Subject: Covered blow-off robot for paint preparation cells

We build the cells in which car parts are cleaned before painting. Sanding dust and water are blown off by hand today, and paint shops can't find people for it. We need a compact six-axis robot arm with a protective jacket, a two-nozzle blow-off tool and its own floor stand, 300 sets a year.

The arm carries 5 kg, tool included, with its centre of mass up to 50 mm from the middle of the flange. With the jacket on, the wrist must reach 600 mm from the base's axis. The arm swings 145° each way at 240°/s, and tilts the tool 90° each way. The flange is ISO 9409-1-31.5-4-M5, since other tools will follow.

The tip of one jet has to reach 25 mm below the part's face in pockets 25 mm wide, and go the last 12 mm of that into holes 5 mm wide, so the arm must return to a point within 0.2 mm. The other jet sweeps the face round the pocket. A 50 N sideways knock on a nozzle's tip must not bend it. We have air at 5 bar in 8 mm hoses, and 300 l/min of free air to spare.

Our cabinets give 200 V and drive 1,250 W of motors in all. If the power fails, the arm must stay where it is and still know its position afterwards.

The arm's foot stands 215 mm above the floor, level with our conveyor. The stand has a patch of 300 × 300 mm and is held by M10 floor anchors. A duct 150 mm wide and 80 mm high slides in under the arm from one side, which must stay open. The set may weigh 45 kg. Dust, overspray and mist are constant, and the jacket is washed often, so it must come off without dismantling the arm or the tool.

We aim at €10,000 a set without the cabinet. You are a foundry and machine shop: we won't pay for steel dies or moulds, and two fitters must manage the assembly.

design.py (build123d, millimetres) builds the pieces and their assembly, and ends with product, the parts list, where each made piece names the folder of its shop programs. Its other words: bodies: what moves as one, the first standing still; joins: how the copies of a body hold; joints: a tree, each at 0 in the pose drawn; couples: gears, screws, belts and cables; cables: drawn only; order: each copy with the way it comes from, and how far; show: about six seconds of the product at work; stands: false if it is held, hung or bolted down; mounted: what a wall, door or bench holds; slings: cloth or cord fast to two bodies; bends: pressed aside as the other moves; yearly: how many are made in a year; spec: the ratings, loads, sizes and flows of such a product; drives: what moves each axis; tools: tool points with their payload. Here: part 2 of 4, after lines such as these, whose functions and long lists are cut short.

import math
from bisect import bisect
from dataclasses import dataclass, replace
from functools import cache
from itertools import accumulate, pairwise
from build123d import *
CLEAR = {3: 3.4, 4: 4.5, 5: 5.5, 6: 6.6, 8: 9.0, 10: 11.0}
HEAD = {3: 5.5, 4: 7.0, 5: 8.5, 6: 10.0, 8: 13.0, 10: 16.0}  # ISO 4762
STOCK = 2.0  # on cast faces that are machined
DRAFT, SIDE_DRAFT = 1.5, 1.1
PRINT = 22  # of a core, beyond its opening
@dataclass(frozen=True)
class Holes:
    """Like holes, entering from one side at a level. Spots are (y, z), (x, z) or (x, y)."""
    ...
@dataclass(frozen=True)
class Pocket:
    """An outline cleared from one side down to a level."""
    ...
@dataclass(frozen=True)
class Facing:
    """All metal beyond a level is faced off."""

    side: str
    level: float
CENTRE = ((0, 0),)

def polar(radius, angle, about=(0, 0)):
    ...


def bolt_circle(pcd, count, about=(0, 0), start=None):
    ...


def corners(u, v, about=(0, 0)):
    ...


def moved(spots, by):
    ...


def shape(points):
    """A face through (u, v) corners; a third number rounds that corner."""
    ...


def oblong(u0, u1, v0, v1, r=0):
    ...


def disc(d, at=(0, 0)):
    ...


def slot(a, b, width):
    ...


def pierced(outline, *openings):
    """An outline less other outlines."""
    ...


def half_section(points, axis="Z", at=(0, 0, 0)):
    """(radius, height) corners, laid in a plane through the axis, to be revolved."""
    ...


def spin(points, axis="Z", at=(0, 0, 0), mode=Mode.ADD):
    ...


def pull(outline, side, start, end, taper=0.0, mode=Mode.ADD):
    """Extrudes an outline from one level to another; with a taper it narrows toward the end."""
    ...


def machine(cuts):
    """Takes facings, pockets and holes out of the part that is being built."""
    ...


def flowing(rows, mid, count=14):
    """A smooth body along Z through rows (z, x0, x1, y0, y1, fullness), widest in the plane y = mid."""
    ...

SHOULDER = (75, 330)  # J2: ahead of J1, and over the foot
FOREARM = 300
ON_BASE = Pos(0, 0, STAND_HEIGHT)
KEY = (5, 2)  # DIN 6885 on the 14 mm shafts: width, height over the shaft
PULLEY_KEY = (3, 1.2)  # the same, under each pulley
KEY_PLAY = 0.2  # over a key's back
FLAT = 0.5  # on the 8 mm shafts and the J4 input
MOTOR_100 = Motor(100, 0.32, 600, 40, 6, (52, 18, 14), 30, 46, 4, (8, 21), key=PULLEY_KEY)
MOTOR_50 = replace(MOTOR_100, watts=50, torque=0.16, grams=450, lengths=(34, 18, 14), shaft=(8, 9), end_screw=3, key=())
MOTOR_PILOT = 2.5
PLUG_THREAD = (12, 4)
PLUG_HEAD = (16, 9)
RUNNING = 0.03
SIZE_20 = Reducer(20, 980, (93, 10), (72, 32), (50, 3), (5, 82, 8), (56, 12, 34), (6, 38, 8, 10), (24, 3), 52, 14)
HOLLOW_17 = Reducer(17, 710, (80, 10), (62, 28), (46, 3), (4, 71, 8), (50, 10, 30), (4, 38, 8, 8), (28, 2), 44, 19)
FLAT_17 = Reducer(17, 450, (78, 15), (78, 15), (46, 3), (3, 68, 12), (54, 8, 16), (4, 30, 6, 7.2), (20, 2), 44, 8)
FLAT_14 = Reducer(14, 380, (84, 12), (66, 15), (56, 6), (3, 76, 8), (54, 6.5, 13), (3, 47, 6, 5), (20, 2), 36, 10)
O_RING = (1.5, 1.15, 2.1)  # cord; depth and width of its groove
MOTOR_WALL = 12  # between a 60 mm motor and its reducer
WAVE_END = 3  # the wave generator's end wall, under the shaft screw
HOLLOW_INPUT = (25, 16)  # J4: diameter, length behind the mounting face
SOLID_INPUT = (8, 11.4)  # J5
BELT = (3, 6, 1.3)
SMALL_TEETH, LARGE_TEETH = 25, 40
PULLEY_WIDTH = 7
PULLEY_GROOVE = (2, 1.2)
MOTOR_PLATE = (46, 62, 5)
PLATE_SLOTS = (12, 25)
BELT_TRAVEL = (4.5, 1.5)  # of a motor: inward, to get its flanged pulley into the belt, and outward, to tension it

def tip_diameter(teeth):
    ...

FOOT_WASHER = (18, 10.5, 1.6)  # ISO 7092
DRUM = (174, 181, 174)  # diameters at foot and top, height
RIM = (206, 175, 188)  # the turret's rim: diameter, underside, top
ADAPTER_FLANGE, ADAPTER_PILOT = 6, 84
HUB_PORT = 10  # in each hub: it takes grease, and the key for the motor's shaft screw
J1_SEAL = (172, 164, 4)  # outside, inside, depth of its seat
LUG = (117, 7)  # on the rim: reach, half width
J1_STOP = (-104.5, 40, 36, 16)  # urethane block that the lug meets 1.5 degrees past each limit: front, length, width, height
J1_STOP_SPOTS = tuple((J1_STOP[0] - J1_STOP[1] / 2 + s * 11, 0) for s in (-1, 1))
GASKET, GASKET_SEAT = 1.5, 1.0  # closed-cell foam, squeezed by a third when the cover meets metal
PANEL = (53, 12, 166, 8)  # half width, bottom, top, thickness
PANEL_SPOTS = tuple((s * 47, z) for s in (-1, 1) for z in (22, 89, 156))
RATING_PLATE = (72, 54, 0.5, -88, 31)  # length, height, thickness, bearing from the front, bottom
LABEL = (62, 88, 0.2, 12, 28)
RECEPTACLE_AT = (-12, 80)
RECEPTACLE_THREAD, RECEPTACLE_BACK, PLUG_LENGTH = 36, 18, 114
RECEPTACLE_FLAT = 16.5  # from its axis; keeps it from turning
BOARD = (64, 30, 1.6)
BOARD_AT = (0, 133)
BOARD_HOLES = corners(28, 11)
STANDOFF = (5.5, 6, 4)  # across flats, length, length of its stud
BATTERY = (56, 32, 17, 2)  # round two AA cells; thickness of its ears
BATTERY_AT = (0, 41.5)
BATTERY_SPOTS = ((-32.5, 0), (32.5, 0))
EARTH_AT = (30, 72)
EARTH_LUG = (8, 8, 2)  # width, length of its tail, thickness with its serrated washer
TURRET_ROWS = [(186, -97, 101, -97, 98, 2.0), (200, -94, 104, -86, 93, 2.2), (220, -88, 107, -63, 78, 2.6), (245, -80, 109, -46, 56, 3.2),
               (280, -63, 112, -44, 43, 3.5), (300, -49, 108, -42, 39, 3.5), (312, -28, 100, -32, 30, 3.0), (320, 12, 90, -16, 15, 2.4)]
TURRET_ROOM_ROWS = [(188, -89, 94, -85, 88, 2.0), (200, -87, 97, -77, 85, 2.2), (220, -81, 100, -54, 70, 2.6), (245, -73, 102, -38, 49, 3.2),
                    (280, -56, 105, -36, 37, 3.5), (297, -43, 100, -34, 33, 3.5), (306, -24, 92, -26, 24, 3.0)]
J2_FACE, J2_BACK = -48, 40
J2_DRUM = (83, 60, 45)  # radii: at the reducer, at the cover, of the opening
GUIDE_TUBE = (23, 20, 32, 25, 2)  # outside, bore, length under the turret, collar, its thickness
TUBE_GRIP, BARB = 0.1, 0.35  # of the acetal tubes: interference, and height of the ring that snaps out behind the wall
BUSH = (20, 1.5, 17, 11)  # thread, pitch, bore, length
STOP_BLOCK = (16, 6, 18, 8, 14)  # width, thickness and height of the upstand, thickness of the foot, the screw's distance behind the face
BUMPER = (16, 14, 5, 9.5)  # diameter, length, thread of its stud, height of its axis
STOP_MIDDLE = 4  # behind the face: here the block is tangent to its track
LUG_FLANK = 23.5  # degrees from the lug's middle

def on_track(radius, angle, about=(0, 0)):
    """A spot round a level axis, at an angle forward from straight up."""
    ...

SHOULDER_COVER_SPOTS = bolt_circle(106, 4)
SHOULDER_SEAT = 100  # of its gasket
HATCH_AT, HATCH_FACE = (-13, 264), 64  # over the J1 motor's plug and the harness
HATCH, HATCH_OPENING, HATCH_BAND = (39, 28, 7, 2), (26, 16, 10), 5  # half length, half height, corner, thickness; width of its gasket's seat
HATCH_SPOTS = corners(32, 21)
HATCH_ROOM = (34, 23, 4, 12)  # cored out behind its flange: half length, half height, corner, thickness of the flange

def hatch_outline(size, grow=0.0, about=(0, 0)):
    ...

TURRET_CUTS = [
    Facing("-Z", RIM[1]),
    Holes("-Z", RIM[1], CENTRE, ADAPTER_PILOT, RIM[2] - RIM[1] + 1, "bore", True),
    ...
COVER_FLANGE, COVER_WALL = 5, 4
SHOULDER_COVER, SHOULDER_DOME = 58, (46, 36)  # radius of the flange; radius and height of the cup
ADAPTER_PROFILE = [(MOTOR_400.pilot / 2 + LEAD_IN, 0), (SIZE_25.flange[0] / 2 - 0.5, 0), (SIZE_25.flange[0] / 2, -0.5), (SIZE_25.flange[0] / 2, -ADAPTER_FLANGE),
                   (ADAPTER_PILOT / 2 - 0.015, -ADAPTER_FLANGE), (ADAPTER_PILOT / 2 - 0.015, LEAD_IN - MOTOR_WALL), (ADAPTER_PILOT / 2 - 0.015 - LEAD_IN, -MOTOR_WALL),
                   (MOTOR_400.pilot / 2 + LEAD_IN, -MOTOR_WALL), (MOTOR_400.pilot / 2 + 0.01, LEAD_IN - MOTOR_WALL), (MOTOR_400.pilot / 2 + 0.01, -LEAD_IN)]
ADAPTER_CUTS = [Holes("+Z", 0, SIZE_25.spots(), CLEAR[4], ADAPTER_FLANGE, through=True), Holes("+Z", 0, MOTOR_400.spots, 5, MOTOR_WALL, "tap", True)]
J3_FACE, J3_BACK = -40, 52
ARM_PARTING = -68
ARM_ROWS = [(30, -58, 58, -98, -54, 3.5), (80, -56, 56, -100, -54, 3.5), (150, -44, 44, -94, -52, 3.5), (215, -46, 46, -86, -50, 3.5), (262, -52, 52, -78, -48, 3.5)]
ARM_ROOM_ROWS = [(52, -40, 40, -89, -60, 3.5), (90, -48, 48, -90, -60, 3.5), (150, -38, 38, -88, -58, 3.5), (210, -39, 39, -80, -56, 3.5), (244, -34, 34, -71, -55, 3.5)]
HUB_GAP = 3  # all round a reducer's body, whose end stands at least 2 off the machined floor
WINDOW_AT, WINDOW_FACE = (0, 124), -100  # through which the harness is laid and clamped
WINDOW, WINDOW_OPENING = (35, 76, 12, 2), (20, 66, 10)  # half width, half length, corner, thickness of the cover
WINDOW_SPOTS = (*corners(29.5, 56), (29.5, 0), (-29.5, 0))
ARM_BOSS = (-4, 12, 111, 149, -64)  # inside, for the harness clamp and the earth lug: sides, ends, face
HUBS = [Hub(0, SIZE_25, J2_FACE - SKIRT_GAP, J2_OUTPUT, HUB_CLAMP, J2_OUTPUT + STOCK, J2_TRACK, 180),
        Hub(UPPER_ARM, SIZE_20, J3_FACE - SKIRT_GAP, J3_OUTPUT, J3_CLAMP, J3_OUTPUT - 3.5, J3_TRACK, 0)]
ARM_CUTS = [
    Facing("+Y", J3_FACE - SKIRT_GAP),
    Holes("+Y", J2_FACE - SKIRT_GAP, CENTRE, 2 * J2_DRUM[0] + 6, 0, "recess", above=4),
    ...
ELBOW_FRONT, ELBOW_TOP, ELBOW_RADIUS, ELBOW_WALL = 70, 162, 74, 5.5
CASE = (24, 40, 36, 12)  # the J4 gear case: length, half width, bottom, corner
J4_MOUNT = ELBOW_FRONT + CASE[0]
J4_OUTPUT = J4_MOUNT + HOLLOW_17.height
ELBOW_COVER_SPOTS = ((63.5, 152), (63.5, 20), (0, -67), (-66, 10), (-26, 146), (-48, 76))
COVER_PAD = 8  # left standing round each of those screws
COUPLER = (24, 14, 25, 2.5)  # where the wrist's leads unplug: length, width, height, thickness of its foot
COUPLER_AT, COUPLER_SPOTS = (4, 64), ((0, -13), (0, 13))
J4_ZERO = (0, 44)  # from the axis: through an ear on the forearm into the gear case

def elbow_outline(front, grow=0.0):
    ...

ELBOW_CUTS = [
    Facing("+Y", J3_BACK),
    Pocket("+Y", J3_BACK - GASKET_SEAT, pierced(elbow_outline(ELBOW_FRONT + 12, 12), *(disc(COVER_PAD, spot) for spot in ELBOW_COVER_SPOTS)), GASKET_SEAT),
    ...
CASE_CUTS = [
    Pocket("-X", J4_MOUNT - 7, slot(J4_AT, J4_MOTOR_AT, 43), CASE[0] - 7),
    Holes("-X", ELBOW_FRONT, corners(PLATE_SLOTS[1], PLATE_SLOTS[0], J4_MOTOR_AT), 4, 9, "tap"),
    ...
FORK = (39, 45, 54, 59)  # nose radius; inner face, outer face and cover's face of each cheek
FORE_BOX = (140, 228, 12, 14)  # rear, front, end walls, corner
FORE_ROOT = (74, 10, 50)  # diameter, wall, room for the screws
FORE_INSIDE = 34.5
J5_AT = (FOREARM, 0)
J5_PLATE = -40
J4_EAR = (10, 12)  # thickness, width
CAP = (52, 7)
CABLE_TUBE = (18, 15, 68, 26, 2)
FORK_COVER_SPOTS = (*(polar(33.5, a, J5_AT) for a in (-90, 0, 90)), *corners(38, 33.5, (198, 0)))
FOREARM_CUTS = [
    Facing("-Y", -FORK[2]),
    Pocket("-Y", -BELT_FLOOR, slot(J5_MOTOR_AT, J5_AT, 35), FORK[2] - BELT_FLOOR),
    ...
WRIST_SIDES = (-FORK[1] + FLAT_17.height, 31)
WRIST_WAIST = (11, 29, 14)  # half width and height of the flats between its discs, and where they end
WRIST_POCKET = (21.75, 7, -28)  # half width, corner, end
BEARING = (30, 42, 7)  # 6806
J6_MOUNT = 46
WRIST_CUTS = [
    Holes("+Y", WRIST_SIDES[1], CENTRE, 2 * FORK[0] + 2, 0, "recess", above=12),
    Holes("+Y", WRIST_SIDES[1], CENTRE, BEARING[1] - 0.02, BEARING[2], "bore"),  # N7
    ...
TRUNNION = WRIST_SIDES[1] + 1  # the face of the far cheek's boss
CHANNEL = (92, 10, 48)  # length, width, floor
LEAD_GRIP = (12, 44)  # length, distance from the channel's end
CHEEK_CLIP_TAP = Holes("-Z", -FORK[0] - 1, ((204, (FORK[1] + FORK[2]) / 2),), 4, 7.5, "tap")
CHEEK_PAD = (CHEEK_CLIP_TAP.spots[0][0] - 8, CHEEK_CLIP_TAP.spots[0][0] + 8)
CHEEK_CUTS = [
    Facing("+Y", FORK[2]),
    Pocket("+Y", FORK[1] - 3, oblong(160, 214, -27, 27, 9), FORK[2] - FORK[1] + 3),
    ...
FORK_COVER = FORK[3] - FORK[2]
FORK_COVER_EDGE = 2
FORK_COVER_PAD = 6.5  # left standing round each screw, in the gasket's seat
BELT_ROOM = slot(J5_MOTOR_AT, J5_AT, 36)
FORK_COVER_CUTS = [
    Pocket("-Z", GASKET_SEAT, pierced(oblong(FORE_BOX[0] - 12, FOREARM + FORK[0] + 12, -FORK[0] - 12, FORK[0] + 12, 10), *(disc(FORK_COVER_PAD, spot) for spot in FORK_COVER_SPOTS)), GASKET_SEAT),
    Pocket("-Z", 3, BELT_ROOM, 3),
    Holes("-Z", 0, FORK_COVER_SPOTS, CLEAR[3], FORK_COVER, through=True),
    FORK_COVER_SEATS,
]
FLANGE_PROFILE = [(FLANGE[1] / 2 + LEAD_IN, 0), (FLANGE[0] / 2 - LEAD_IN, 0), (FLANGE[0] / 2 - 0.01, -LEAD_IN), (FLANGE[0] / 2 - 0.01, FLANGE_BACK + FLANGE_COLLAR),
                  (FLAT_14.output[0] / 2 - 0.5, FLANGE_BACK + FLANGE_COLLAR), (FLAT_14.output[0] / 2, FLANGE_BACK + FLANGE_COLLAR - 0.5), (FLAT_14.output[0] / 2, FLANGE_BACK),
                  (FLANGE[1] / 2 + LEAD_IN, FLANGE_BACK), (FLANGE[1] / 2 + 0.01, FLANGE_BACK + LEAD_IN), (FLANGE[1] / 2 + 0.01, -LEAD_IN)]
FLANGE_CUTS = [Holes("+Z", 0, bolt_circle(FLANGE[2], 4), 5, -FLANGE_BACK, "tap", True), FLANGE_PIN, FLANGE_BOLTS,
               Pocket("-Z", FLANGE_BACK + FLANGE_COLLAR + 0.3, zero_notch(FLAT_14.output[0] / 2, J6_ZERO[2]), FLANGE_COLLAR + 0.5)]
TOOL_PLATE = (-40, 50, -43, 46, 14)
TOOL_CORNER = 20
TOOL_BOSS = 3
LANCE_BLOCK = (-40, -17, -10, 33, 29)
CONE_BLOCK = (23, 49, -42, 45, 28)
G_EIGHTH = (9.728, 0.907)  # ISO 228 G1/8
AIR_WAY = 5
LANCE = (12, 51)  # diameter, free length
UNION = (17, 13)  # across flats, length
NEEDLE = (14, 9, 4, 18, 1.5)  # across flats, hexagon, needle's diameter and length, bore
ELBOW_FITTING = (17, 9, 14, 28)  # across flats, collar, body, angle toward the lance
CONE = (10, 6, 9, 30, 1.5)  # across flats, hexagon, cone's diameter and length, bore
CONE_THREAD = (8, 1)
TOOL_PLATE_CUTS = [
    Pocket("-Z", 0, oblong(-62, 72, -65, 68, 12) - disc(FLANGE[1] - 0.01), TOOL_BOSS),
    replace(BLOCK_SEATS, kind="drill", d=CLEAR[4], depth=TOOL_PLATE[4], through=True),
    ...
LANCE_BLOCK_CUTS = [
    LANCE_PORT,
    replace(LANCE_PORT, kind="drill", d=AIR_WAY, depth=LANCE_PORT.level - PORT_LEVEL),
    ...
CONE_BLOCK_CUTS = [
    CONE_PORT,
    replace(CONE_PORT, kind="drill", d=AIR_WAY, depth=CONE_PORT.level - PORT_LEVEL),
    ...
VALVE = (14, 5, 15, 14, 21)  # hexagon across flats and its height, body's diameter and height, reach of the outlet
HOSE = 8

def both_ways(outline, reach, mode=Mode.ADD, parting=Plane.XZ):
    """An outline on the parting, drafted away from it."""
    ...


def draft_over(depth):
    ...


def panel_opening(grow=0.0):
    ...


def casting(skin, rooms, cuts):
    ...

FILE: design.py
def drum_radius(z):
    low, high = -2 * STOCK - 2, DRUM[2] + 2 * STOCK + 2
    return (DRUM[0] + (DRUM[1] - DRUM[0]) * (z - low) / (high - low)) / 2


def on_drum(plate):
    """The place of a curved plate on the base's drum."""
    lean = math.degrees(math.atan((drum_radius(100) - drum_radius(0)) / 100))
    middle = plate[4] + plate[1] / 2
    return ON_BASE * Rot(0, 0, plate[3]) * Pos(drum_radius(middle), 0, middle) * Rot(0, lean, 0)


def curved_plate(length, height, thickness, _, bottom):
    radius = drum_radius(bottom + height / 2)
    angle = math.degrees(length / (radius + thickness / 2))
    with BuildPart() as plate:
        strip = Pos(-radius, 0, 0) * Rot(0, 0, -angle / 2) * half_section([(radius, -height / 2), (radius + thickness, -height / 2), (radius + thickness, height / 2), (radius, height / 2)])
        revolve(strip, Axis((-radius, 0, 0), (0, 0, 1)), angle)
    return plate.part


def make_rating_plate():
    return curved_plate(*RATING_PLATE)


def make_warning_label():
    return curved_plate(*LABEL)


def make_j1_seal():
    outside, inside, lip = J1_SEAL[0] / 2, J1_SEAL[1] / 2, J1_SEAL[2] + RIM[1] - DRUM[2] + 0.7
    with BuildPart() as seal:
        spin([(inside + 0.5, 0), (outside + 0.3, 0), (outside + 0.3, 3), (outside - 1.5, 3), (outside - 0.4, lip), (outside - 1.4, lip), (inside + 0.5, 2.5)])
    return seal.part


def make_j1_stop():
    front, length, width, height = J1_STOP
    return sheet_piece(pierced(oblong(front - length, front, -width / 2, width / 2, 1), *(disc(CLEAR[10], spot) for spot in J1_STOP_SPOTS)), height)


def sheet_piece(outline, thickness, cuts=()):
    with BuildPart() as piece:
        pull(outline, "Z", 0, thickness)
        machine(cuts)
    return piece.part


def make_foot_washer():
    return sheet_piece(pierced(disc(FOOT_WASHER[0]), disc(FOOT_WASHER[1])), FOOT_WASHER[2])


def panel_outline():
    return oblong(-PANEL[0], PANEL[0], *PANEL[1:3], 6)


def panel_gasket_outline(play=0.25):
    return pierced(panel_opening(4.5 - play), panel_opening(play - 1))


# All holes inside the gasket are blind, but the receptacle's.
STANDOFF_TAPS = Holes("+Z", PANEL[3], moved(BOARD_HOLES, BOARD_AT), 3, 5, "tap")
BATTERY_TAPS = replace(STANDOFF_TAPS, spots=moved(BATTERY_SPOTS, BATTERY_AT))
EARTH_TAP = Holes("+Z", PANEL[3], (EARTH_AT,), 4, 5.1, "tap")
PANEL_SEATS = Holes("-Z", 0, PANEL_SPOTS, 7.5, 4.5, "recess")


def receptacle_outline(play=0.0):
    r = RECEPTACLE_THREAD / 2 + play
    with BuildSketch() as outline:
        Circle(r)
        add(oblong(-r, r, RECEPTACLE_FLAT + play, 2 * r), mode=Mode.SUBTRACT)
        fillet(outline.vertices().group_by(Axis.Y)[-1], 7)
    return outline.face()


PANEL_CUTS = [
    Pocket("+Z", PANEL[3] - GASKET_SEAT, panel_gasket_outline(0), GASKET_SEAT),
    Pocket("+Z", -0.5, Pos(*RECEPTACLE_AT) * receptacle_outline(0.25), PANEL[3] + 0.5),
    Holes("+Z", PANEL[3], PANEL_SPOTS, CLEAR[4], PANEL[3], through=True),
    STANDOFF_TAPS,
    BATTERY_TAPS,
    EARTH_TAP,
    PANEL_SEATS,
]


def make_connector_panel():
    return sheet_piece(panel_outline(), PANEL[3], PANEL_CUTS)


def make_panel_gasket():
    return sheet_piece(panel_gasket_outline(), GASKET)


def make_receptacle():
    """A round jam-nut receptacle: its flange bears on z = 0, the mating shell points to -z."""
    r = RECEPTACLE_THREAD / 2
    with BuildPart() as shell:
        spin([(0, RECEPTACLE_BACK), (r - 3, RECEPTACLE_BACK), (r - 3, RECEPTACLE_BACK - 4), (r, RECEPTACLE_BACK - 4), (r, 0), (r + 6, 0), (r + 6, -4), (r + 1, -4), (r + 1, -18), (r - 2, -18), (r - 2, -8), (0, -8)])
        pull(oblong(-r, r, RECEPTACLE_FLAT, 2 * r), "Z", 0, RECEPTACLE_BACK, mode=Mode.SUBTRACT)
    return shell.part


def make_receptacle_nut():
    with BuildPart() as nut:
        with BuildSketch():
            RegularPolygon(21, 6, major_radius=False)
            Circle(RECEPTACLE_THREAD / 2, mode=Mode.SUBTRACT)
        extrude(amount=5)
    return nut.part


def make_cable_plug():
    r = RECEPTACLE_THREAD / 2
    with BuildPart() as plug:
        spin([(0, -18), (r + 1, -18), (r + 1, -6), (24, -6, 1), (24, -30, 1), (22, -31), (22, -60), (24, -61), (24, -74, 2), (21, -76), (21, -80), (22.5, -81), (22.5, -90, 2),
              (17, -93), (17, -102, 2), (13, -105), (13, -PLUG_LENGTH, 2), (0, -PLUG_LENGTH)])
    return plug.part


STANDOFF_SOCKET = Holes("+Z", STANDOFF[1], CENTRE, 3, STANDOFF[1] - 0.7, "tap", True)


def make_standoff():
    with BuildPart() as post:
        pull(hexagon(STANDOFF[0]), "Z", 0, STANDOFF[1])
        pull(disc(3), "Z", -STANDOFF[2], 0)
        machine([STANDOFF_SOCKET])
    return post.part


def make_backup_board():
    with BuildPart() as board:
        with BuildSketch():
            Rectangle(*BOARD[:2])
            with Locations(*BOARD_HOLES):
                Circle(1.6, mode=Mode.SUBTRACT)
        extrude(amount=BOARD[2])
    return board.part


def make_battery():
    with BuildPart() as pack:
        pull(pierced(oblong(-36.5, 36.5, -6, 6, 2), *(disc(CLEAR[3], spot) for spot in BATTERY_SPOTS)), "Z", 0, BATTERY[3])
        pull(oblong(-BATTERY[1] / 2, BATTERY[1] / 2, 0, BATTERY[2], 5), "X", -BATTERY[0] / 2, BATTERY[0] / 2)
    return pack.part


def make_earth_lug():
    return sheet_piece(pierced(slot((0, 0), (-EARTH_LUG[1], 0), EARTH_LUG[0]), disc(4.3)), EARTH_LUG[2])


# ---------------------------------------------------------------- motors and reducers


def motor_section(motor):
    """A square whose corners are cut back for the screws."""
    half = motor.frame / 2
    cut = (motor.pcd / 2 - HEAD[motor.screw] / 2 - 0.4) * math.sqrt(2) - half
    return shape([(half, -cut), (half, cut), (cut, half), (-cut, half), (-half, cut), (-half, -cut), (-cut, -half), (cut, -half)])


def rotor_profile(motor, gap=0.0):
    """Journals, magnet drum, brake disc and code disc; with a gap, the room that they turn in."""
    stator, brake, encoder = motor.lengths
    shaft, drum, play = motor.shaft[0] / 2 + (RUNNING if gap else 0), motor.frame * 0.27 + gap, gap / 5
    rings = [(drum, -motor.flange - 3, 6 - stator), (motor.frame * 0.3 + gap, -stator - 6, -stator - 9), (motor.frame * 0.28 + gap, -stator - brake - 5, -stator - brake - 6.5)]
    end = 4 - stator - brake - encoder - gap
    steps = [p for r, a, b in rings for p in ((shaft, a + play), (r, a + play), (r, b - play), (shaft, b - play))]
    return [(0, motor.shaft[1]), (shaft, motor.shaft[1]), *steps, (shaft, end), (0, end)]


def make_motor_stator(motor):
    half = motor.frame / 2
    with BuildPart() as stator:
        pull(pierced(oblong(-half, half, -half, half, 4.5), *(disc(CLEAR[motor.screw], spot) for spot in motor.spots)), "Z", -motor.flange, 0)
        pull(motor_section(motor), "Z", -motor.lengths[0], -motor.flange)
        pull(disc(motor.pilot), "Z", 0, MOTOR_PILOT)
        spin(rotor_profile(motor, 0.5), mode=Mode.SUBTRACT)
    return stator.part


def make_motor_brake(motor):
    with BuildPart() as brake:
        pull(motor_section(motor), "Z", -sum(motor.lengths[:2]), -motor.lengths[0])
        spin(rotor_profile(motor, 0.5), mode=Mode.SUBTRACT)
        machine([motor.socket])
    return brake.part


def make_motor_encoder(motor):
    with BuildPart() as encoder:
        spin([(0, -sum(motor.lengths[:2])), (motor.frame * 0.42, -sum(motor.lengths[:2])), (motor.frame * 0.42, -sum(motor.lengths), 3), (0, -sum(motor.lengths))])
        spin(rotor_profile(motor, 0.5), mode=Mode.SUBTRACT)
    return encoder.part


def shaft_section(d, key=None, play=0.0):
    """A key stands toward +x. All but the 14 mm shafts have a flat toward -x."""
    with BuildSketch() as sketch:
        Circle(d / 2)
        if key:
            add(oblong(0, d / 2 + key[1] + play, -key[0] / 2, key[0] / 2))
        if key != KEY:
            add(oblong(-d, FLAT - d / 2, -d, d), mode=Mode.SUBTRACT)
    return sketch.face()


def make_motor_rotor(motor):
    d, length = motor.shaft
    start = MOTOR_PILOT + 0.5 if length < 12 else 8
    with BuildPart() as rotor:
        spin([(0, start), (d / 2, start), *rotor_profile(motor)[2:]])
        pull(shaft_section(d, motor.key), "Z", start, length)
        if motor.end_screw:
            machine([motor.shaft_tap])
    return rotor.part


def make_motor_plug():
    with BuildPart() as plug:
        spin([(0, -PLUG_THREAD[1]), (PLUG_THREAD[0] / 2, -PLUG_THREAD[1]), (PLUG_THREAD[0] / 2, 0), (PLUG_HEAD[0] / 2, 0), (PLUG_HEAD[0] / 2, PLUG_HEAD[1], 1), (0, PLUG_HEAD[1])])
    return plug.part


def race(unit, gap=0.0):
    """The output's outer edge, with the ridge that its crossed rollers run on, from its face down to the flexspline's rim."""
    d, thickness, face = unit.output
    r, middle, foot = d / 2 + gap, unit.rollers or face - thickness / 2 - 0.5, (unit.rollers - 7 if unit.rollers else face - thickness) - gap
    return [(r, middle + 2), (r + 2 + gap, middle), (r, middle - 2), (r, foot), (unit.cup / 2 + gap, foot), (unit.cup / 2 + gap, 1.5 - gap)]


J5_HOUSING_TAPS = Holes("-Z", 0, FLAT_17.spots(), 3, 8, "tap", True)
J6_MOTOR_TAPS = Holes("-Z", -FLAT_14.pilot[1], MOTOR_50.spots, 4, 8, "tap", True)


def make_reducer_housing(unit):
    flange, body, pilot, out = unit.flange, unit.body, unit.pilot, unit.output[0] / 2 + RUNNING
    groove = unit.o_ring / 2 + O_RING[0] / 2
    throat = {HOLLOW_17: HOLLOW_INPUT[0] / 2 + RUNNING, FLAT_17: SOLID_INPUT[0] / 2 + RUNNING, FLAT_14: MOTOR_50.pilot / 2}.get(unit, 15)
    step = [(body[0] / 2, flange[1]), (body[0] / 2, body[1])] if body[0] < flange[0] else []
    with BuildPart() as housing:
        spin([(throat, -pilot[1]), (pilot[0] / 2 - 0.3, -pilot[1]), (pilot[0] / 2, 0.3 - pilot[1]), (pilot[0] / 2, 0),
              (groove - O_RING[2] / 2, 0), (groove - O_RING[2] / 2, O_RING[1]), (groove + O_RING[2] / 2, O_RING[1]), (groove + O_RING[2] / 2, 0),
              (flange[0] / 2, 0), (flange[0] / 2, flange[1], 0.5), *step, (out + 1, body[1]), (out, min(body[1], unit.height) - 0.5), *race(unit, RUNNING), (throat, 1.5 - RUNNING)])
        machine([J5_HOUSING_TAPS if unit is FLAT_17 else Holes("+Z", flange[1], unit.spots(), CLEAR[unit.bolts[0]], flange[1], through=True)])
        if unit is FLAT_14:
            machine([J6_MOTOR_TAPS])
    return housing.part


def make_reducer_output(unit):
    d, thickness, face = unit.output
    spigot, top = unit.spigot[0] / 2, face + unit.spigot[1]
    with BuildPart() as output:
        spin([(unit.bore / 2, top), (spigot - 0.3, top), (spigot, top - 0.3), (spigot, face), (d / 2, face), *race(unit), (unit.cup / 2 - 1, 1.5), (unit.cup / 2 - 1, face - thickness),
              (unit.bore / 2, face - thickness)])
        machine([unit.output_taps])
    return output.part


def wave_top(unit, motor):
    """The level of the wave generator's end wall, on which the shaft screw bears."""
    return motor.shaft[1] - (FLAT_14.pilot[1] if unit is FLAT_14 else MOTOR_WALL) + WAVE_END


def make_wave_generator(unit, motor=None):
    cam_top = min(12, unit.height - unit.output[1] - 0.2)
    with BuildPart() as wave:
        pull(disc(unit.cup - 2 - 2 * RUNNING), "Z", 1.7, cam_top)
        if motor:
            top = wave_top(unit, motor)
            pull(disc(motor.shaft[0] + 12), "Z", -2.5, top)
            if top < cam_top:
                pull(disc(motor.shaft[0] + 12), "Z", top, cam_top, mode=Mode.SUBTRACT)
            pull(shaft_section(motor.shaft[0], motor.key, KEY_PLAY), "Z", -3, top - WAVE_END, mode=Mode.SUBTRACT)
            pull(disc(CLEAR[motor.end_screw]), "Z", -3, top, mode=Mode.SUBTRACT)
        else:
            d, length = HOLLOW_INPUT if unit is HOLLOW_17 else SOLID_INPUT
            pull(disc(d), "Z", -4, 2)
            pull(shaft_section(d, PULLEY_KEY), "Z", -length, -4)
            if unit is HOLLOW_17:
                pull(disc(unit.bore), "Z", -length, cam_top, mode=Mode.SUBTRACT)
    return wave.part


def make_o_ring(unit):
    with BuildPart() as ring:
        Torus(unit.o_ring / 2 + O_RING[0] / 2, O_RING[0] / 2)
    return ring.part


def make_motor_adapter():
    with BuildPart() as adapter:
        spin(ADAPTER_PROFILE)
        machine(ADAPTER_CUTS)
    return adapter.part


def set_screw_tap(teeth, bore):
    return Holes("-X", -tip_diameter(teeth) / 2, ((0, PULLEY_WIDTH / 2),), 3, (tip_diameter(teeth) - bore) / 2 + 0.5, "tap", True)


def pulley_profile(teeth, bore):
    r, tip = bore / 2 + 0.01, tip_diameter(teeth) / 2
    return [(r + 0.3, PULLEY_WIDTH), (tip, PULLEY_WIDTH), (tip, 0), (r + 0.3, 0), (r, 0.3), (r, PULLEY_WIDTH - 0.3)]


def keyway(bore):
    """Its width, and how far it reaches from the axis."""
    return PULLEY_KEY[0], bore / 2 + PULLEY_KEY[1] + KEY_PLAY


def groove_centre(teeth):
    return tip_diameter(teeth) / 2 - PULLEY_GROOVE[1] + PULLEY_GROOVE[0] / 2


def make_pulley(teeth, bore, flanged=False):
    with BuildPart() as pulley:
        spin(pulley_profile(teeth, bore))
        with BuildSketch():
            with PolarLocations(groove_centre(teeth) + 1, teeth):
                SlotCenterToCenter(2, PULLEY_GROOVE[0])
        extrude(amount=PULLEY_WIDTH, mode=Mode.SUBTRACT)
        for z in (0, PULLEY_WIDTH - 0.4) if flanged else ():
            pull(pierced(disc(tip_diameter(teeth) + 4), disc(bore + 4)), "Z", z, z + 0.4)
        width, reach = keyway(bore)
        pull(oblong(0, reach, -width / 2, width / 2), "Z", 0, PULLEY_WIDTH, mode=Mode.SUBTRACT)
        machine([set_screw_tap(teeth, bore)])
    return pulley.part


def make_j4_pulley():
    return make_pulley(LARGE_TEETH, HOLLOW_INPUT[0])


def make_j5_pulley():
    return make_pulley(SMALL_TEETH, SOLID_INPUT[0])


def belt_outline(small, large, centres):
    """Round a small wheel at the origin and a large one along +x."""
    angle = math.degrees(math.acos((small - large) / centres))
    ends = [polar(small, angle), polar(small, -angle), polar(large, -angle, (centres, 0)), polar(large, angle, (centres, 0))]
    return Face(Wire([Edge.make_three_point_arc(ends[0], (-small, 0), ends[1]), Edge.make_line(ends[1], ends[2]),
                      Edge.make_three_point_arc(ends[2], (centres + large, 0), ends[3]), Edge.make_line(ends[3], ends[0])]))


def make_belt(teeth, centres):
    small, large = tip_diameter(SMALL_TEETH) / 2, tip_diameter(teeth) / 2
    with BuildPart() as belt:
        extrude(pierced(belt_outline(small + BELT[2], large + BELT[2], centres), belt_outline(small, large, centres)), BELT[1] / 2, both=True)
    return belt.part


def motor_plate_outline():
    slots = [slot((u - BELT_TRAVEL[0], v), (u + BELT_TRAVEL[1], v), CLEAR[4]) for u, v in corners(*PLATE_SLOTS)]
    return pierced(oblong(-MOTOR_PLATE[0] / 2, MOTOR_PLATE[0] / 2, -MOTOR_PLATE[1] / 2, MOTOR_PLATE[1] / 2, 6), disc(MOTOR_100.pilot + 0.3), *slots)


MOTOR_PLATE_CUTS = [Holes("+Z", MOTOR_PLATE[2], MOTOR_100.spots, 4, MOTOR_PLATE[2], "tap", True)]


def make_motor_plate():
    return sheet_piece(motor_plate_outline(), MOTOR_PLATE[2], MOTOR_PLATE_CUTS)


# ---------------------------------------------------------------- turret


@cache
def turret_skin():
    rim, low, high, axis = RIM[0] / 2, RIM[1] - STOCK, RIM[2], (SHOULDER[0], 0, SHOULDER[1])
    with BuildPart() as skin:
        add(flowing(TURRET_ROWS, 0))
        spin([(0, low - 3), (rim, low - 3), (rim, high, 1.5), (rim - 14, high + 1.5), (0, high + 1.5)])
        both_ways(oblong(-2 * rim, 2 * rim, low - draft_over(rim), 2 * SHOULDER[1]), rim + 1, Mode.INTERSECT)
        both_ways(shape([(rim - 6, low + 0.3), (LUG[0], low + 0.3), (LUG[0], high - 6), (rim - 6, high + 11)]), LUG[1])
        spin([(0, J2_FACE - STOCK), (J2_DRUM[0] - 1.3, J2_FACE - STOCK), (J2_DRUM[0], 0), (J2_DRUM[0] - 1, 6), (J2_DRUM[1], J2_BACK + STOCK), (0, J2_BACK + STOCK)], "Y", axis)
        pull(hatch_outline(HATCH, 1, HATCH_AT), "Y", 20, HATCH_FACE + STOCK, SIDE_DRAFT)
    return skin.part


@cache
def turret_rooms():
    axis, cored, wall = (SHOULDER[0], 0, SHOULDER[1]), ADAPTER_PILOT / 2 - 3, J2_FACE + MOTOR_WALL
    with BuildPart() as room:
        add(flowing(TURRET_ROOM_ROWS, 0))
        spin([(0, RIM[1] - 30), (cored, RIM[1] - 30), (cored, RIM[2] + 2), (0, RIM[2] + 2)])
        spin([(0, J2_FACE - 25), (cored - 1, J2_FACE - 25), (cored, wall - 0.5), (J2_DRUM[0] - 6, wall - 0.5, 3), (J2_DRUM[0] - 6, 3, 6), (J2_DRUM[1] - 2, J2_BACK - 11, 3),
              (J2_DRUM[2], J2_BACK - 11), (J2_DRUM[2] - 1, J2_BACK + 25), (0, J2_BACK + 25)], "Y", axis)
        pull(hatch_outline(HATCH_ROOM, 0, HATCH_AT), "Y", 20, HATCH_FACE - HATCH_ROOM[3], SIDE_DRAFT)
        pull(hatch_outline(HATCH_OPENING, 0.5, HATCH_AT), "Y", 20, HATCH_FACE + PRINT, SIDE_DRAFT)
    return (room.part,)


def make_turret():
    return casting(turret_skin(), turret_rooms(), TURRET_CUTS)


def snap_tube(outside, bore, collar, under_collar, grip, tip, tail):
    """An acetal tube pressed through a wall up to its collar on z = 0. From the tip down its outside, and back up its bore."""
    r, inside = (outside + TUBE_GRIP) / 2, bore / 2
    barb, neck = outside / 2 + BARB, outside / 2 - 0.3
    nose = [(neck, tip), *[(neck, grip + 3.5)] * (tip > grip + 3.5), (barb, grip + 0.8), (barb, grip), (r, grip), (r, 0)]
    body = [(collar / 2, 0), (collar / 2, -under_collar), *[(outside / 2, -under_collar), (outside / 2, -tail)] * (tail > under_collar)]
    return [(inside + 0.5, tip), *nose, *body, (inside + 0.8, -tail), (inside, 0.8 - tail), (inside, tip - 0.5)]


GUIDE_GRIP, CABLE_TUBE_GRIP = RIM[2] - RIM[1] + 1, FORE_ROOT[1] - 2.8
GUIDE_PROFILE = snap_tube(*GUIDE_TUBE[:2], *GUIDE_TUBE[3:], GUIDE_GRIP, GUIDE_GRIP + 3.5, GUIDE_TUBE[2])
CABLE_TUBE_PROFILE = snap_tube(*CABLE_TUBE[:2], *CABLE_TUBE[3:], CABLE_TUBE_GRIP, CABLE_TUBE[2], CABLE_TUBE[4])


def turned(profile):
    with BuildPart() as piece:
        spin(profile)
    return piece.part


def make_guide_tube():
    return turned(GUIDE_PROFILE)


def make_cable_tube():
    return turned(CABLE_TUBE_PROFILE)


def make_cable_bush():
    r, bore = BUSH[0] / 2, BUSH[2] / 2
    return turned([(bore, -BUSH[3]), (r, -BUSH[3]), (r, 0), (r + 0.5, 0), (r + 0.5, 1), (bore, 1)])


WRIST_LEADS = (4.2, 3)  # diameter, and distance from the J4 axis


def make_tube_grommet():
    return sheet_piece(pierced(disc(CABLE_TUBE[1] + 1.2), *(disc(WRIST_LEADS[0], (u, 0)) for u in (WRIST_LEADS[1], -WRIST_LEADS[1]))), 6)


def hatch_cover_outline():
    return pierced(hatch_outline(HATCH), *(disc(CLEAR[4], spot) for spot in HATCH_SPOTS))


def make_hatch_cover():
    return sheet_piece(hatch_cover_outline(), HATCH[3])


def hatch_gasket_outline():
    return pierced(hatch_outline(HATCH_OPENING, HATCH_BAND - 0.25), hatch_outline(HATCH_OPENING))


def make_hatch_gasket():
    return sheet_piece(hatch_gasket_outline(), GASKET)


def shoulder_gasket_outline():
    return pierced(disc(SHOULDER_SEAT - 0.5), disc(2 * J2_DRUM[2]))


def make_shoulder_gasket():
    return sheet_piece(shoulder_gasket_outline(), GASKET)


def cover_cuts(spots):
    return [Facing("-Z", 0), Holes("-Z", 0, spots, CLEAR[4], COVER_FLANGE + 1, through=True), Holes("+Z", COVER_FLANGE - 0.5, spots, 8.5, 0, "recess", above=2)]


SHOULDER_COVER_CUTS = cover_cuts(SHOULDER_COVER_SPOTS)


def dome(radius, height, low):
    """A cup over a motor's tail."""
    return [(0, low), (radius + 1, low), (radius, 0.45 * height, 12), (radius - 10, height, 8), (0, height)]


def cover_room(radius, height):
    """The core of a cover's cup, with its print."""
    with BuildPart() as room:
        spin([(0, -PRINT), (radius - COVER_WALL, -PRINT), *dome(radius - COVER_WALL, height - COVER_WALL, -STOCK)[1:]])
    return room.part


@cache
def shoulder_cover_skin():
    with BuildPart() as skin:
        pull(disc(2 * SHOULDER_COVER + 0.2), "Z", -STOCK, COVER_FLANGE, 3)
        spin(dome(*SHOULDER_DOME, -STOCK))
        fillet(skin.edges().filter_by(GeomType.CIRCLE).filter_by(lambda e: abs(e.arc_center.Z - COVER_FLANGE) < 0.01), 1.5)
    return skin.part


def make_shoulder_cover():
    return casting(shoulder_cover_skin(), [cover_room(*SHOULDER_DOME)], SHOULDER_COVER_CUTS)


# ---------------------------------------------------------------- upper arm


def lug_outline(hub):
    """A wedge from the skirt in toward the reducer, whose flanks lie square to the bumpers."""
    flank = [on_track(BUMPER[1] + STOP_MIDDLE, LUG_FLANK - 90, on_track(radius, LUG_FLANK)) for radius in (hub.unit.flange[0] / 2 + 1, hub.inside + 2)]
    return Pos(0, hub.z) * Rot(0, 0, hub.lug) * shape([(*flank[0], 1.5), flank[1], (-flank[1][0], flank[1][1]), (-flank[0][0], flank[0][1], 1.5)])


@cache
def upper_arm_skin():
    with BuildPart() as skin:
        add(flowing(ARM_ROWS, ARM_PARTING))
        for hub in HUBS:
            r, face = hub.inside + 5, hub.back - STOCK
            spin([(0, hub.skirt + STOCK), (r - 0.8, hub.skirt + STOCK), (r, ARM_PARTING), (r - 1, hub.floor - 6, 12), (hub.unit.output[0] / 2 + 5, face), (0, face)], "Y", (0, 0, hub.z))
        pull(hatch_outline(WINDOW, 1, WINDOW_AT), "Y", ARM_PARTING, WINDOW_FACE - STOCK, SIDE_DRAFT)
    return skin.part


@cache
def upper_arm_rooms():
    with BuildPart() as room:
        add(flowing(ARM_ROOM_ROWS, ARM_PARTING))
        for hub in HUBS:
            r, seat = hub.inside, hub.unit.body[0] / 2 + HUB_GAP - 1
            ring = [(seat + 4, hub.floor, 3), (seat, hub.output + STOCK)] if hub.floor < hub.output else []
            spin([(0, hub.skirt + PRINT), (r - 0.8, hub.skirt + PRINT), (r, hub.skirt + STOCK), (r, hub.floor, 5), *ring, (0, hub.output + STOCK)], "Y", (0, 0, hub.z))
            pull(lug_outline(hub), "Y", hub.floor - 1, hub.skirt + STOCK, mode=Mode.SUBTRACT)
        pull(hatch_outline(WINDOW_OPENING, 0.5, WINDOW_AT), "Y", ARM_PARTING, WINDOW_FACE - PRINT, SIDE_DRAFT)
        pull(oblong(*ARM_BOSS[:4], 7), "Y", ARM_BOSS[4] - STOCK, ARM_BOSS[4] + 10, mode=Mode.SUBTRACT)
    return (room.part,)


def make_upper_arm():
    return casting(upper_arm_skin(), upper_arm_rooms(), ARM_CUTS)


def arm_cover_outline():
    return pierced(hatch_outline(WINDOW), *(disc(CLEAR[4], spot) for spot in WINDOW_SPOTS))


def make_arm_cover():
    return sheet_piece(arm_cover_outline(), WINDOW[3])


def arm_gasket_outline():
    return pierced(hatch_outline(WINDOW_OPENING, HATCH_BAND - 0.25), hatch_outline(WINDOW_OPENING))


def make_arm_gasket():
    return sheet_piece(arm_gasket_outline(), GASKET)


STOP_STUD = Holes("+X", STOP_BLOCK[4], ((0, BUMPER[3]),), BUMPER[2], STOP_BLOCK[1], "tap", True)
STOP_CUTS = [
    Pocket("+Z", STOP_BLOCK[3], oblong(-STOP_BLOCK[0] - 4, STOP_BLOCK[4] - STOP_BLOCK[1], -STOP_BLOCK[0] - 4, STOP_BLOCK[0] + 4, 9), STOP_BLOCK[2] - STOP_BLOCK[3]),
    Holes("+Z", STOP_BLOCK[3], CENTRE, CLEAR[8], STOP_BLOCK[3], through=True),
    STOP_STUD,
]


def stop_block_outline():
    """Round its screw, with its face toward +x."""
    half = STOP_BLOCK[0] / 2
    with BuildSketch() as outline:
        Circle(half)
        add(oblong(0, STOP_BLOCK[4], -half, half))
    return outline.face()


def make_stop_block():
    return sheet_piece(stop_block_outline(), STOP_BLOCK[2], STOP_CUTS)


BUMPER_STUD = STOP_BLOCK[1] - 0.5


def make_bumper():
    return turned([(0, -BUMPER_STUD), (BUMPER[2] / 2, -BUMPER_STUD), (BUMPER[2] / 2, 0), (BUMPER[0] / 2, 0), (BUMPER[0] / 2, BUMPER[1], 1.5), (0, BUMPER[1])])


CLIP = (16, 9, 1.5, 1.6, 14)  # bore, width, wall with its cushion, thickness of the doubled tab, distance from the screw
CLIP_AXIS = (CLIP[4], 0, CLIP[0] / 2 + CLIP[2])

def make_clip():
    """A cushioned P-clip: its tab lies on z = 0 round the screw, and what it holds runs along y."""
    bore, width, wall, tab, reach = CLIP
    with BuildPart() as clip:
        pull(pierced(shape([(-width / 2, -width / 2, 3), (reach, -width / 2), (reach, width / 2), (-width / 2, width / 2, 3)]), disc(CLEAR[4])), "Z", 0, tab)
        pull(disc(bore + 2 * wall, (reach, CLIP_AXIS[2] + 0.05)), "Y", -width / 2, width / 2)
        pull(disc(bore, CLIP_AXIS[::2]), "Y", -width / 2, width / 2, mode=Mode.SUBTRACT)
    return clip.part


def make_hub_plug():
    r = HUB_PORT / 2 + 0.6
    return turned([(0, -4), (r - 1, -4), (r, -3), (r, 0), (r + 2, 0), (r + 2, 1.5, 0.5), (0, 1.5)])


# ---------------------------------------------------------------- elbow


ELBOW_GROWTH = (J3_BACK - J3_FACE + 2 * STOCK) * math.tan(math.radians(DRAFT))


@cache
def elbow_skin():
    with BuildPart() as skin:
        pull(elbow_outline(ELBOW_FRONT + STOCK + ELBOW_GROWTH, ELBOW_GROWTH), "Y", J3_BACK + STOCK, J3_FACE - STOCK, DRAFT)
    return skin.part


@cache
def elbow_rooms():
    floor, rim = J3_FACE + MOTOR_WALL + STOCK, J3_BACK + STOCK
    with BuildPart() as room:
        pull(elbow_outline(ELBOW_FRONT - 13, ELBOW_GROWTH - ELBOW_WALL), "Y", rim, floor, DRAFT)
        fillet(room.faces().sort_by(Axis.Y)[0].edges(), 1.5)
        pull(shape([(50, 88, 6), (50, 150, 6), (-26, 150, 26), (-42, 88, 6)]), "Y", floor + 1, J3_FACE + ELBOW_WALL, 20)
        for spot in ELBOW_COVER_SPOTS[2:]:
            pull(disc(19, spot), "Y", J3_FACE, rim, DRAFT, Mode.SUBTRACT)
        pull(disc(SIZE_20.pilot[0] - 5), "Y", floor + 1, J3_FACE - PRINT, 3)
        extrude(room.faces().sort_by(Axis.Y)[-1], PRINT)
    return (room.part,)


def make_elbow_housing():
    return casting(elbow_skin(), elbow_rooms(), ELBOW_CUTS)


def elbow_gasket_outline():
    tabs = [disc(16, spot) for spot in ELBOW_COVER_SPOTS]
    return pierced(elbow_outline(ELBOW_FRONT, 2), pierced(elbow_outline(ELBOW_FRONT - 13, -4), *tabs), *(disc(COVER_PAD + 0.5, spot) for spot in ELBOW_COVER_SPOTS))


def make_elbow_gasket():
    return sheet_piece(elbow_gasket_outline(), GASKET)


def flipped(spots):
    return tuple((u, -v) for u, v in spots)


ELBOW_DOME = (44, 19)
ELBOW_COVER_CUTS = cover_cuts(flipped(ELBOW_COVER_SPOTS))


@cache
def elbow_cover_skin():
    with BuildPart() as skin:
        pull(elbow_outline(ELBOW_FRONT, 2).mirror(Plane.XZ), "Z", -STOCK, COVER_FLANGE, 3)
        spin(dome(*ELBOW_DOME, -STOCK))
        fillet(skin.edges().filter_by(lambda e: abs(e.bounding_box().min.Z - COVER_FLANGE) + e.bounding_box().size.Z < 0.01), 1.5)
    return skin.part


def make_elbow_cover():
    return casting(elbow_cover_skin(), [cover_room(*ELBOW_DOME)], ELBOW_COVER_CUTS)


def make_coupler():
    length, width, height, foot = COUPLER
    with BuildPart() as coupler:
        pull(pierced(slot(*COUPLER_SPOTS, 8), *(disc(CLEAR[3], spot) for spot in COUPLER_SPOTS)), "Z", 0, foot)
        pull(oblong(-length / 2, length / 2, -width / 2, width / 2, 2), "Z", 0, height)
    return coupler.part


def case_outline():
    return oblong(-CASE[1], CASE[1], CASE[2], ELBOW_TOP, CASE[3] - 4)


def make_gear_case():
    with BuildPart() as case:
        pull(case_outline(), "X", ELBOW_FRONT, J4_MOUNT)
        machine(CASE_CUTS)
    return case.part


# ---------------------------------------------------------------- forearm and wrist


def fork_outline(grow=0.0, front=None, rear=FORE_BOX[0]):
    """The side of the fork, with its round nose; with a front, the forearm's box alone."""
    r, rear, corner = FORK[0] + grow, rear - grow, FORE_BOX[3] + grow
    if front:
        return shape([(rear, -r, corner), (front, -r, 3), (front, r, 3), (rear, r, corner)])
    with BuildSketch() as side:
        add(shape([(rear, -r, corner), (FOREARM, -r), (FOREARM, r), (rear, r, corner)]))
        add(disc(2 * r, J5_AT))
    return side.face()


@cache
def forearm_skin():
    lean = draft_over(FORK[0])
    near, inner, far, rear, front = -FORK[2] - STOCK - lean, STOCK + lean - FORK[1], FORK[1] + STOCK + lean, FORE_BOX[0] - lean, FORE_BOX[1] + lean
    with BuildPart() as root:
        spin([(0, J4_OUTPUT - 4), (FORE_ROOT[0] / 2, J4_OUTPUT - 4), (FORK[0] - 0.5, FORE_BOX[0] + 8), (0, FORE_BOX[0] + 8)], "X")
        pull(oblong(J4_OUTPUT - 4, J4_OUTPUT + J4_EAR[0] + 0.4, -J4_EAR[1] / 2, J4_EAR[1] / 2, 1), "Z", FORE_ROOT[2] / 2, J4_ZERO[1] + 5, SIDE_DRAFT)
        both_ways(oblong(J4_OUTPUT - STOCK - lean, front, near, far), J4_ZERO[1] + 6, Mode.INTERSECT, Plane.XY)
    with BuildPart() as skin:
        both_ways(shape([(rear, near), (FOREARM + 50, near), (FOREARM + 50, inner), (front, inner), (front, far), (rear, far)]), FORK[0] + 1, parting=Plane.XY)
        pull(fork_outline(rear=rear - 0.2), "Y", near - 1, far + 1, mode=Mode.INTERSECT)
        add(root.part)
    return skin.part


@cache
def forearm_rooms():
    rear, front = FORE_BOX[0] + FORE_BOX[2], FORE_BOX[1] - FORE_BOX[2]
    with BuildPart() as room:
        pull(oblong(rear, front, -FORE_INSIDE, FORE_INSIDE, 4), "Y", J5_PLATE + STOCK, FORK[1] + STOCK)
        pull(oblong(rear, front, -FORE_INSIDE, FORE_INSIDE, 4), "Y", FORK[1] + STOCK, FORK[1] + 22, 3)
        spin([(0, J4_OUTPUT + FORE_ROOT[1] + STOCK), (FORE_ROOT[2] / 2, J4_OUTPUT + FORE_ROOT[1] + STOCK), (FORE_ROOT[2] / 2 + 1, rear + 1), (CAP[0] / 2 - 3, rear + 1),
              (CAP[0] / 2 - 3, FORE_BOX[1] + 20), (0, FORE_BOX[1] + 20)], "X")
    return (room.part,)


def make_forearm():
    return casting(forearm_skin(), forearm_rooms(), FOREARM_CUTS)


def make_sealing_cap():
    r = CAP[0] / 2 + 0.1
    return turned([(0, 0), (r, 0, 0.5), (r, -CAP[1]), (r - 2, -CAP[1]), (r - 2, -2), (0, -2)])


@cache
def far_cheek_skin():
    axis = (FOREARM, 0, 0)
    with BuildPart() as skin:
        pull(fork_outline(0.2), "Y", FORK[2] + STOCK, FORK[1], DRAFT)
        pull(fork_outline(-0.2, FORE_BOX[1]), "Y", FORK[1], FORK[1] - STOCK, 5)
        pull(oblong(*CHEEK_PAD, CHEEK_CLIP_TAP.level - STOCK, 4 - FORK[0], 2), "Y", FORK[2] + STOCK, FORK[1], DRAFT)
        spin([(0, FORK[1]), (FORK[0] - 0.15, FORK[1]), (FORK[0] - 0.5, TRUNNION - STOCK), (BEARING[0] / 2 + 3, TRUNNION - STOCK, 2), (BEARING[0] / 2 + 2, TRUNNION - BEARING[2] - 3),
              (0, TRUNNION - BEARING[2] - 3)], "Y", axis)
    return skin.part


def make_far_cheek():
    return casting(far_cheek_skin(), (), CHEEK_CUTS)


def make_fork_cover():
    with BuildPart() as cover:
        pull(fork_outline(), "Z", 0, FORK_COVER)
        fillet(cover.faces().sort_by(Axis.Z)[-1].edges(), FORK_COVER_EDGE)
        machine(FORK_COVER_CUTS)
    return cover.part


def fork_gasket_outline():
    return pierced(fork_outline(), BELT_ROOM, *(disc(FORK_COVER_PAD + 0.5, spot) for spot in FORK_COVER_SPOTS))


def make_fork_gasket():
    return sheet_piece(fork_gasket_outline(), GASKET)


def make_lead_grip():
    """It stands on z = 0, and the lead runs along x."""
    half, height = CHANNEL[1] / 2 + 0.25, FORK[2] - CHANNEL[2] - 0.5
    with BuildPart() as grip:
        pull(pierced(oblong(-half, half, 0, height, 0.5), disc(WRIST_LEADS[0], (0, height / 2))), "X", -LEAD_GRIP[0] / 2, LEAD_GRIP[0] / 2)
    return grip.part


@cache
def wrist_skin():
    ring = FLAT_14.flange[0] / 2
    near, far, face = (level + way * (STOCK + draft_over(ring)) for level, way in zip((*WRIST_SIDES, J6_MOUNT), (-1, 1, 1)))
    with BuildPart() as nose:
        spin([(0, face + 1), (ring, face + 1), (ring, J6_MOUNT - 8), (ring - 4, WRIST_WAIST[2] - 1, 2), (0, WRIST_WAIST[2] - 2.5)], "X")
        both_ways(oblong(0, face, -50, 50), ring + 1, Mode.INTERSECT, Plane.XY)
    with BuildPart() as skin:
        pull(disc(2 * FORK[0]), "Y", near - 1, far + 1)
        both_ways(oblong(-50, 50, near, far), ring, Mode.INTERSECT, Plane.XY)
        for way in (1, -1):
            pull(oblong(-60, WRIST_WAIST[2], -WRIST_WAIST[0] - 0.7, WRIST_WAIST[0] + 0.7, 2), "Z", way * (FORK[0] + 1), way * WRIST_WAIST[1], 4, Mode.SUBTRACT)
        add(nose.part)
    return skin.part


@cache
def wrist_rooms():
    half, corner, end = WRIST_POCKET
    with BuildPart() as room:
        pull(oblong(-half, half, -half, half, corner), "X", end, J6_MOUNT + 25)
        pull(disc(BEARING[1] - 8), "Y", 0, WRIST_SIDES[1] + 25)
    return (room.part,)


def make_wrist_body():
    return casting(wrist_skin(), wrist_rooms(), WRIST_CUTS)


def make_bearing_ring(outer):
    bore, outside, width = (BEARING[0] / 2, BEARING[1] / 2, BEARING[2])
    split = bore + 2.2 + (RUNNING if outer else 0)
    track = [(split, width), (split, width / 2 + 1.2), (split + 1.2, width / 2), (split, width / 2 - 1.2), (split, 0)]
    edge = outside if outer else bore
    return turned([*track, (edge, 0, 0.3), (edge, width, 0.3)])


def make_tool_flange():
    with BuildPart() as flange:
        spin(FLANGE_PROFILE)
        machine(FLANGE_CUTS)
    return flange.part


# ---------------------------------------------------------------- tool


def tool_plate_outline():
    x0, x1, y0, y1, _ = TOOL_PLATE
    return shape([(x0 + TOOL_CORNER, y0), (x1, y0), (x1, y1), (x0, y1), (x0, y0 + TOOL_CORNER)])


def make_tool_plate():
    with BuildPart() as plate:
        pull(tool_plate_outline(), "Z", -TOOL_BOSS, TOOL_PLATE[4])
        machine(TOOL_PLATE_CUTS)
    return plate.part


def nozzle_block(block, cuts):
    with BuildPart() as piece:
        pull(oblong(*block[:4]), "Z", TOOL_PLATE[4], TOOL_PLATE[4] + block[4])
        machine(cuts)
    return piece.part


def make_lance_block():
    return nozzle_block(LANCE_BLOCK, LANCE_BLOCK_CUTS)


def make_cone_block():
    return nozzle_block(CONE_BLOCK, CONE_BLOCK_CUTS)


SPIGOT = 6  # length of the fittings' threads
G_RELIEF, CONE_RELIEF = (1.5, 8.4), (1.5, 6.5)  # width, diameter


def threaded_end(d, relief):
    """From a shoulder on z = 0 down to the tip."""
    width, root = relief
    return [(root / 2, 0), (root / 2, -width), (d / 2, -width), (d / 2, 0.7 - SPIGOT), (d / 2 - 0.7, -SPIGOT)]


LANCE_END = [(LANCE[0] / 2, 0), *threaded_end(G_EIGHTH[0], G_RELIEF), (AIR_WAY / 2, -SPIGOT)]
LANCE_PROFILE = [(r, LANCE[1] - z) for r, z in reversed(LANCE_END)] + LANCE_END


def make_lance():
    return turned(LANCE_PROFILE)


def hexagon(flats):
    return shape(bolt_circle(flats / math.cos(math.pi / 6), 6, start=0))


def make_union():
    with BuildPart() as union:
        pull(pierced(hexagon(UNION[0]), disc(G_EIGHTH[0])), "Z", 0, UNION[1])
    return union.part


def nozzle(flats, profile):
    """Turned from hexagon bar."""
    with BuildPart() as piece:
        spin(profile)
        pull(hexagon(flats), "Z", -20, 60, mode=Mode.INTERSECT)
    return piece.part


NEEDLE_TIP = NEEDLE[1] + NEEDLE[3]
NEEDLE_PROFILE = [(NEEDLE[4] / 2, NEEDLE_TIP), (NEEDLE[2] / 2 - 0.5, NEEDLE_TIP), (NEEDLE[2] / 2, NEEDLE_TIP - 3), (NEEDLE[2] / 2, NEEDLE[1] + 3), (NEEDLE[0] / 2 - 1, NEEDLE[1]),
                  (NEEDLE[0] * 0.6, NEEDLE[1] - 1), (NEEDLE[0] * 0.6, 0), *threaded_end(G_EIGHTH[0], G_RELIEF), (NEEDLE[4] / 2, -SPIGOT)]
CONE_TIP = CONE[1] + CONE[3]
CONE_PROFILE = [(CONE[4] / 2, CONE_TIP), (CONE[4] / 2 + 0.5, CONE_TIP), (CONE[2] / 2, CONE[1]), (CONE[0] * 0.6, CONE[1] - 1), (CONE[0] * 0.6, 0), *threaded_end(CONE_THREAD[0], CONE_RELIEF), (CONE[4] / 2, -SPIGOT)]
NOZZLE_THROAT = (2.5, 14)  # the wider bore behind each nozzle's fine one: diameter, distance of its end from the tip


def throat(tip):
    return Holes("-Z", -SPIGOT, CENTRE, NOZZLE_THROAT[0], SPIGOT + tip - NOZZLE_THROAT[1])


def make_needle_nozzle():
    return casting(nozzle(NEEDLE[0], NEEDLE_PROFILE), (), [throat(NEEDLE_TIP)])


def make_cone_nozzle():
    return casting(nozzle(CONE[0], CONE_PROFILE), (), [throat(CONE_TIP)])


ELBOW_BEND = Pos(0, 0, sum(ELBOW_FITTING[1:3]) - 2) * Rot(0, -ELBOW_FITTING[3], 0)
ELBOW_NOSE = 10


def make_angle_fitting():
    flats, collar, body, _ = ELBOW_FITTING
    with BuildPart() as fitting:
        pull(disc(G_EIGHTH[0]), "Z", -SPIGOT, 0)
        pull(hexagon(flats + 2), "Z", 0, collar)
        pull(hexagon(flats), "Z", collar, collar + body)
        extrude(ELBOW_BEND * disc(CONE[0] + 1.5), ELBOW_NOSE)
        pull(disc(4), "Z", -SPIGOT, collar + body - 1, mode=Mode.SUBTRACT)
        extrude(ELBOW_BEND * disc(4), ELBOW_NOSE, mode=Mode.SUBTRACT)
        extrude(ELBOW_BEND * Pos(0, 0, ELBOW_NOSE - SPIGOT - 1) * disc(CONE_THREAD[0]), SPIGOT + 1, mode=Mode.SUBTRACT)
    return fitting.part


VALVE_OUTLET = VALVE[1] + VALVE[3] / 2
VALVE_TOP = VALVE[1] + VALVE[3]
VALVE_STEM = (4, 0.5, 3.5)  # thread, pitch, length
STEM_PROFILE = [(0, -VALVE_STEM[2]), (VALVE_STEM[0] / 2, -VALVE_STEM[2]), (VALVE_STEM[0] / 2, 0)]


def make_flow_valve():
    """A push-in flow control elbow: its thread points to -z, the tube leaves along +x."""
    with BuildPart() as valve:
        pull(disc(G_EIGHTH[0]), "Z", -SPIGOT, 0)
        pull(hexagon(VALVE[0]), "Z", 0, VALVE[1])
        spin([(0, VALVE[1]), (VALVE[2] / 2, VALVE[1]), (VALVE[2] / 2, VALVE_TOP, 1.5), (0, VALVE_TOP)])
        spin([(0, 0), (6.2, 0), (6.5, VALVE[4] - 4), (5, VALVE[4] - 4), (5, VALVE[4] - 2), (6.5, VALVE[4] - 2), (6.5, VALVE[4]), (0, VALVE[4])], "X", (0, 0, VALVE_OUTLET))
        pull(disc(AIR_WAY), "Z", -SPIGOT, VALVE_OUTLET + 2, mode=Mode.SUBTRACT)
        pull(disc(AIR_WAY - 1, (0, VALVE_OUTLET)), "X", 0, VALVE[4], mode=Mode.SUBTRACT)
        pull(disc(VALVE_STEM[0]), "Z", VALVE_TOP - VALVE_STEM[2] - 0.5, VALVE_TOP, mode=Mode.SUBTRACT)
    return valve.part


TIE = (3.6, 1, 5)  # width, thickness, its head
TIE_BASE = (14, 4)  # square, height


def make_tie(base=False):
    """Round two hoses that run along z, side by side along x; its base lies toward +x."""
    (width, thickness, head), ends = TIE, ((-HOSE / 2, 0), (HOSE / 2, 0))
    with BuildPart() as tie:
        pull(slot(*ends, HOSE + 2 * thickness), "Z", -width / 2, width / 2)
        pull(oblong(-HOSE - head, -HOSE + 1, -head / 2, head / 2, 1), "Z", -head / 2, head / 2)
        if base:
            pull(oblong(-TIE_BASE[0] / 2, TIE_BASE[0] / 2, -TIE_BASE[0] / 2, TIE_BASE[0] / 2, 1.5), "X", HOSE + thickness / 2, HOSE + thickness + TIE_BASE[1])
        pull(slot(*ends, HOSE - 0.4), "Z", -head, head, mode=Mode.SUBTRACT)
    return tie.part


def make_valve_knob():
    return turned([*STEM_PROFILE, (7.5, 0), (7.5, 5, 1), (2, 5), (2, 12, 0.5), (0, 12)])


def make_valve_cap():
    return turned([*STEM_PROFILE, (6, 0), (5.5, 8, 1.5), (0, 8)])


# ---------------------------------------------------------------- screws and pins


@cache
def make_screw(d, length):
    with BuildPart() as screw:
        spin([(0, -length), (0.38 * d, -length), (d / 2, 0.12 * d - length), (d / 2, 0), (HEAD[d] / 2, 0), (HEAD[d] / 2, 0.9 * d), (HEAD[d] / 2 - 0.1 * d, d), (0, d)])
        pull(hexagon(0.8 * d), "Z", 0.45 * d, d, mode=Mode.SUBTRACT)
    return screw.part


def make_set_screw(length):
    with BuildPart() as screw:
        spin([(0, -length), (1.15, -length), (1.5, 0.36 - length), (1.5, 0), (0, 0)])
        pull(hexagon(1.5), "Z", -1.95, 0, mode=Mode.SUBTRACT)
    return screw.part


def make_dowel(d, length):
    return turned([(0, 0), (d / 2 - 0.4, 0), (d / 2, 0.4), (d / 2, length - 0.4), (d / 2 - 0.4, length), (0, length)])


# ---------------------------------------------------------------- jacket: six panels of coated airbag cloth, as they hang; it opens down its back, from yoke to hem

SEAMS = dict(hem=218, waist=492, yoke=72, cuff=189)  # heights of the first two, distances ahead of the others; waist and yoke part the cloth for its forms
ARMPIT = 14
CLOTH = 0.6
STITCH = 3  # degrees between the points of a row


def level_row(z, rear, front, *widths):
    return (rear, z, front, z, *widths)


def fan_row(angle, reach, *widths):
    armpit = (SEAMS["yoke"], SEAMS["waist"])
    return (*polar(reach, 180 - angle, armpit), *polar(ARMPIT, 180 - angle, armpit), *widths)


def upright_row(x, top, bottom, *widths):
    return (x, top, x, bottom, *widths)
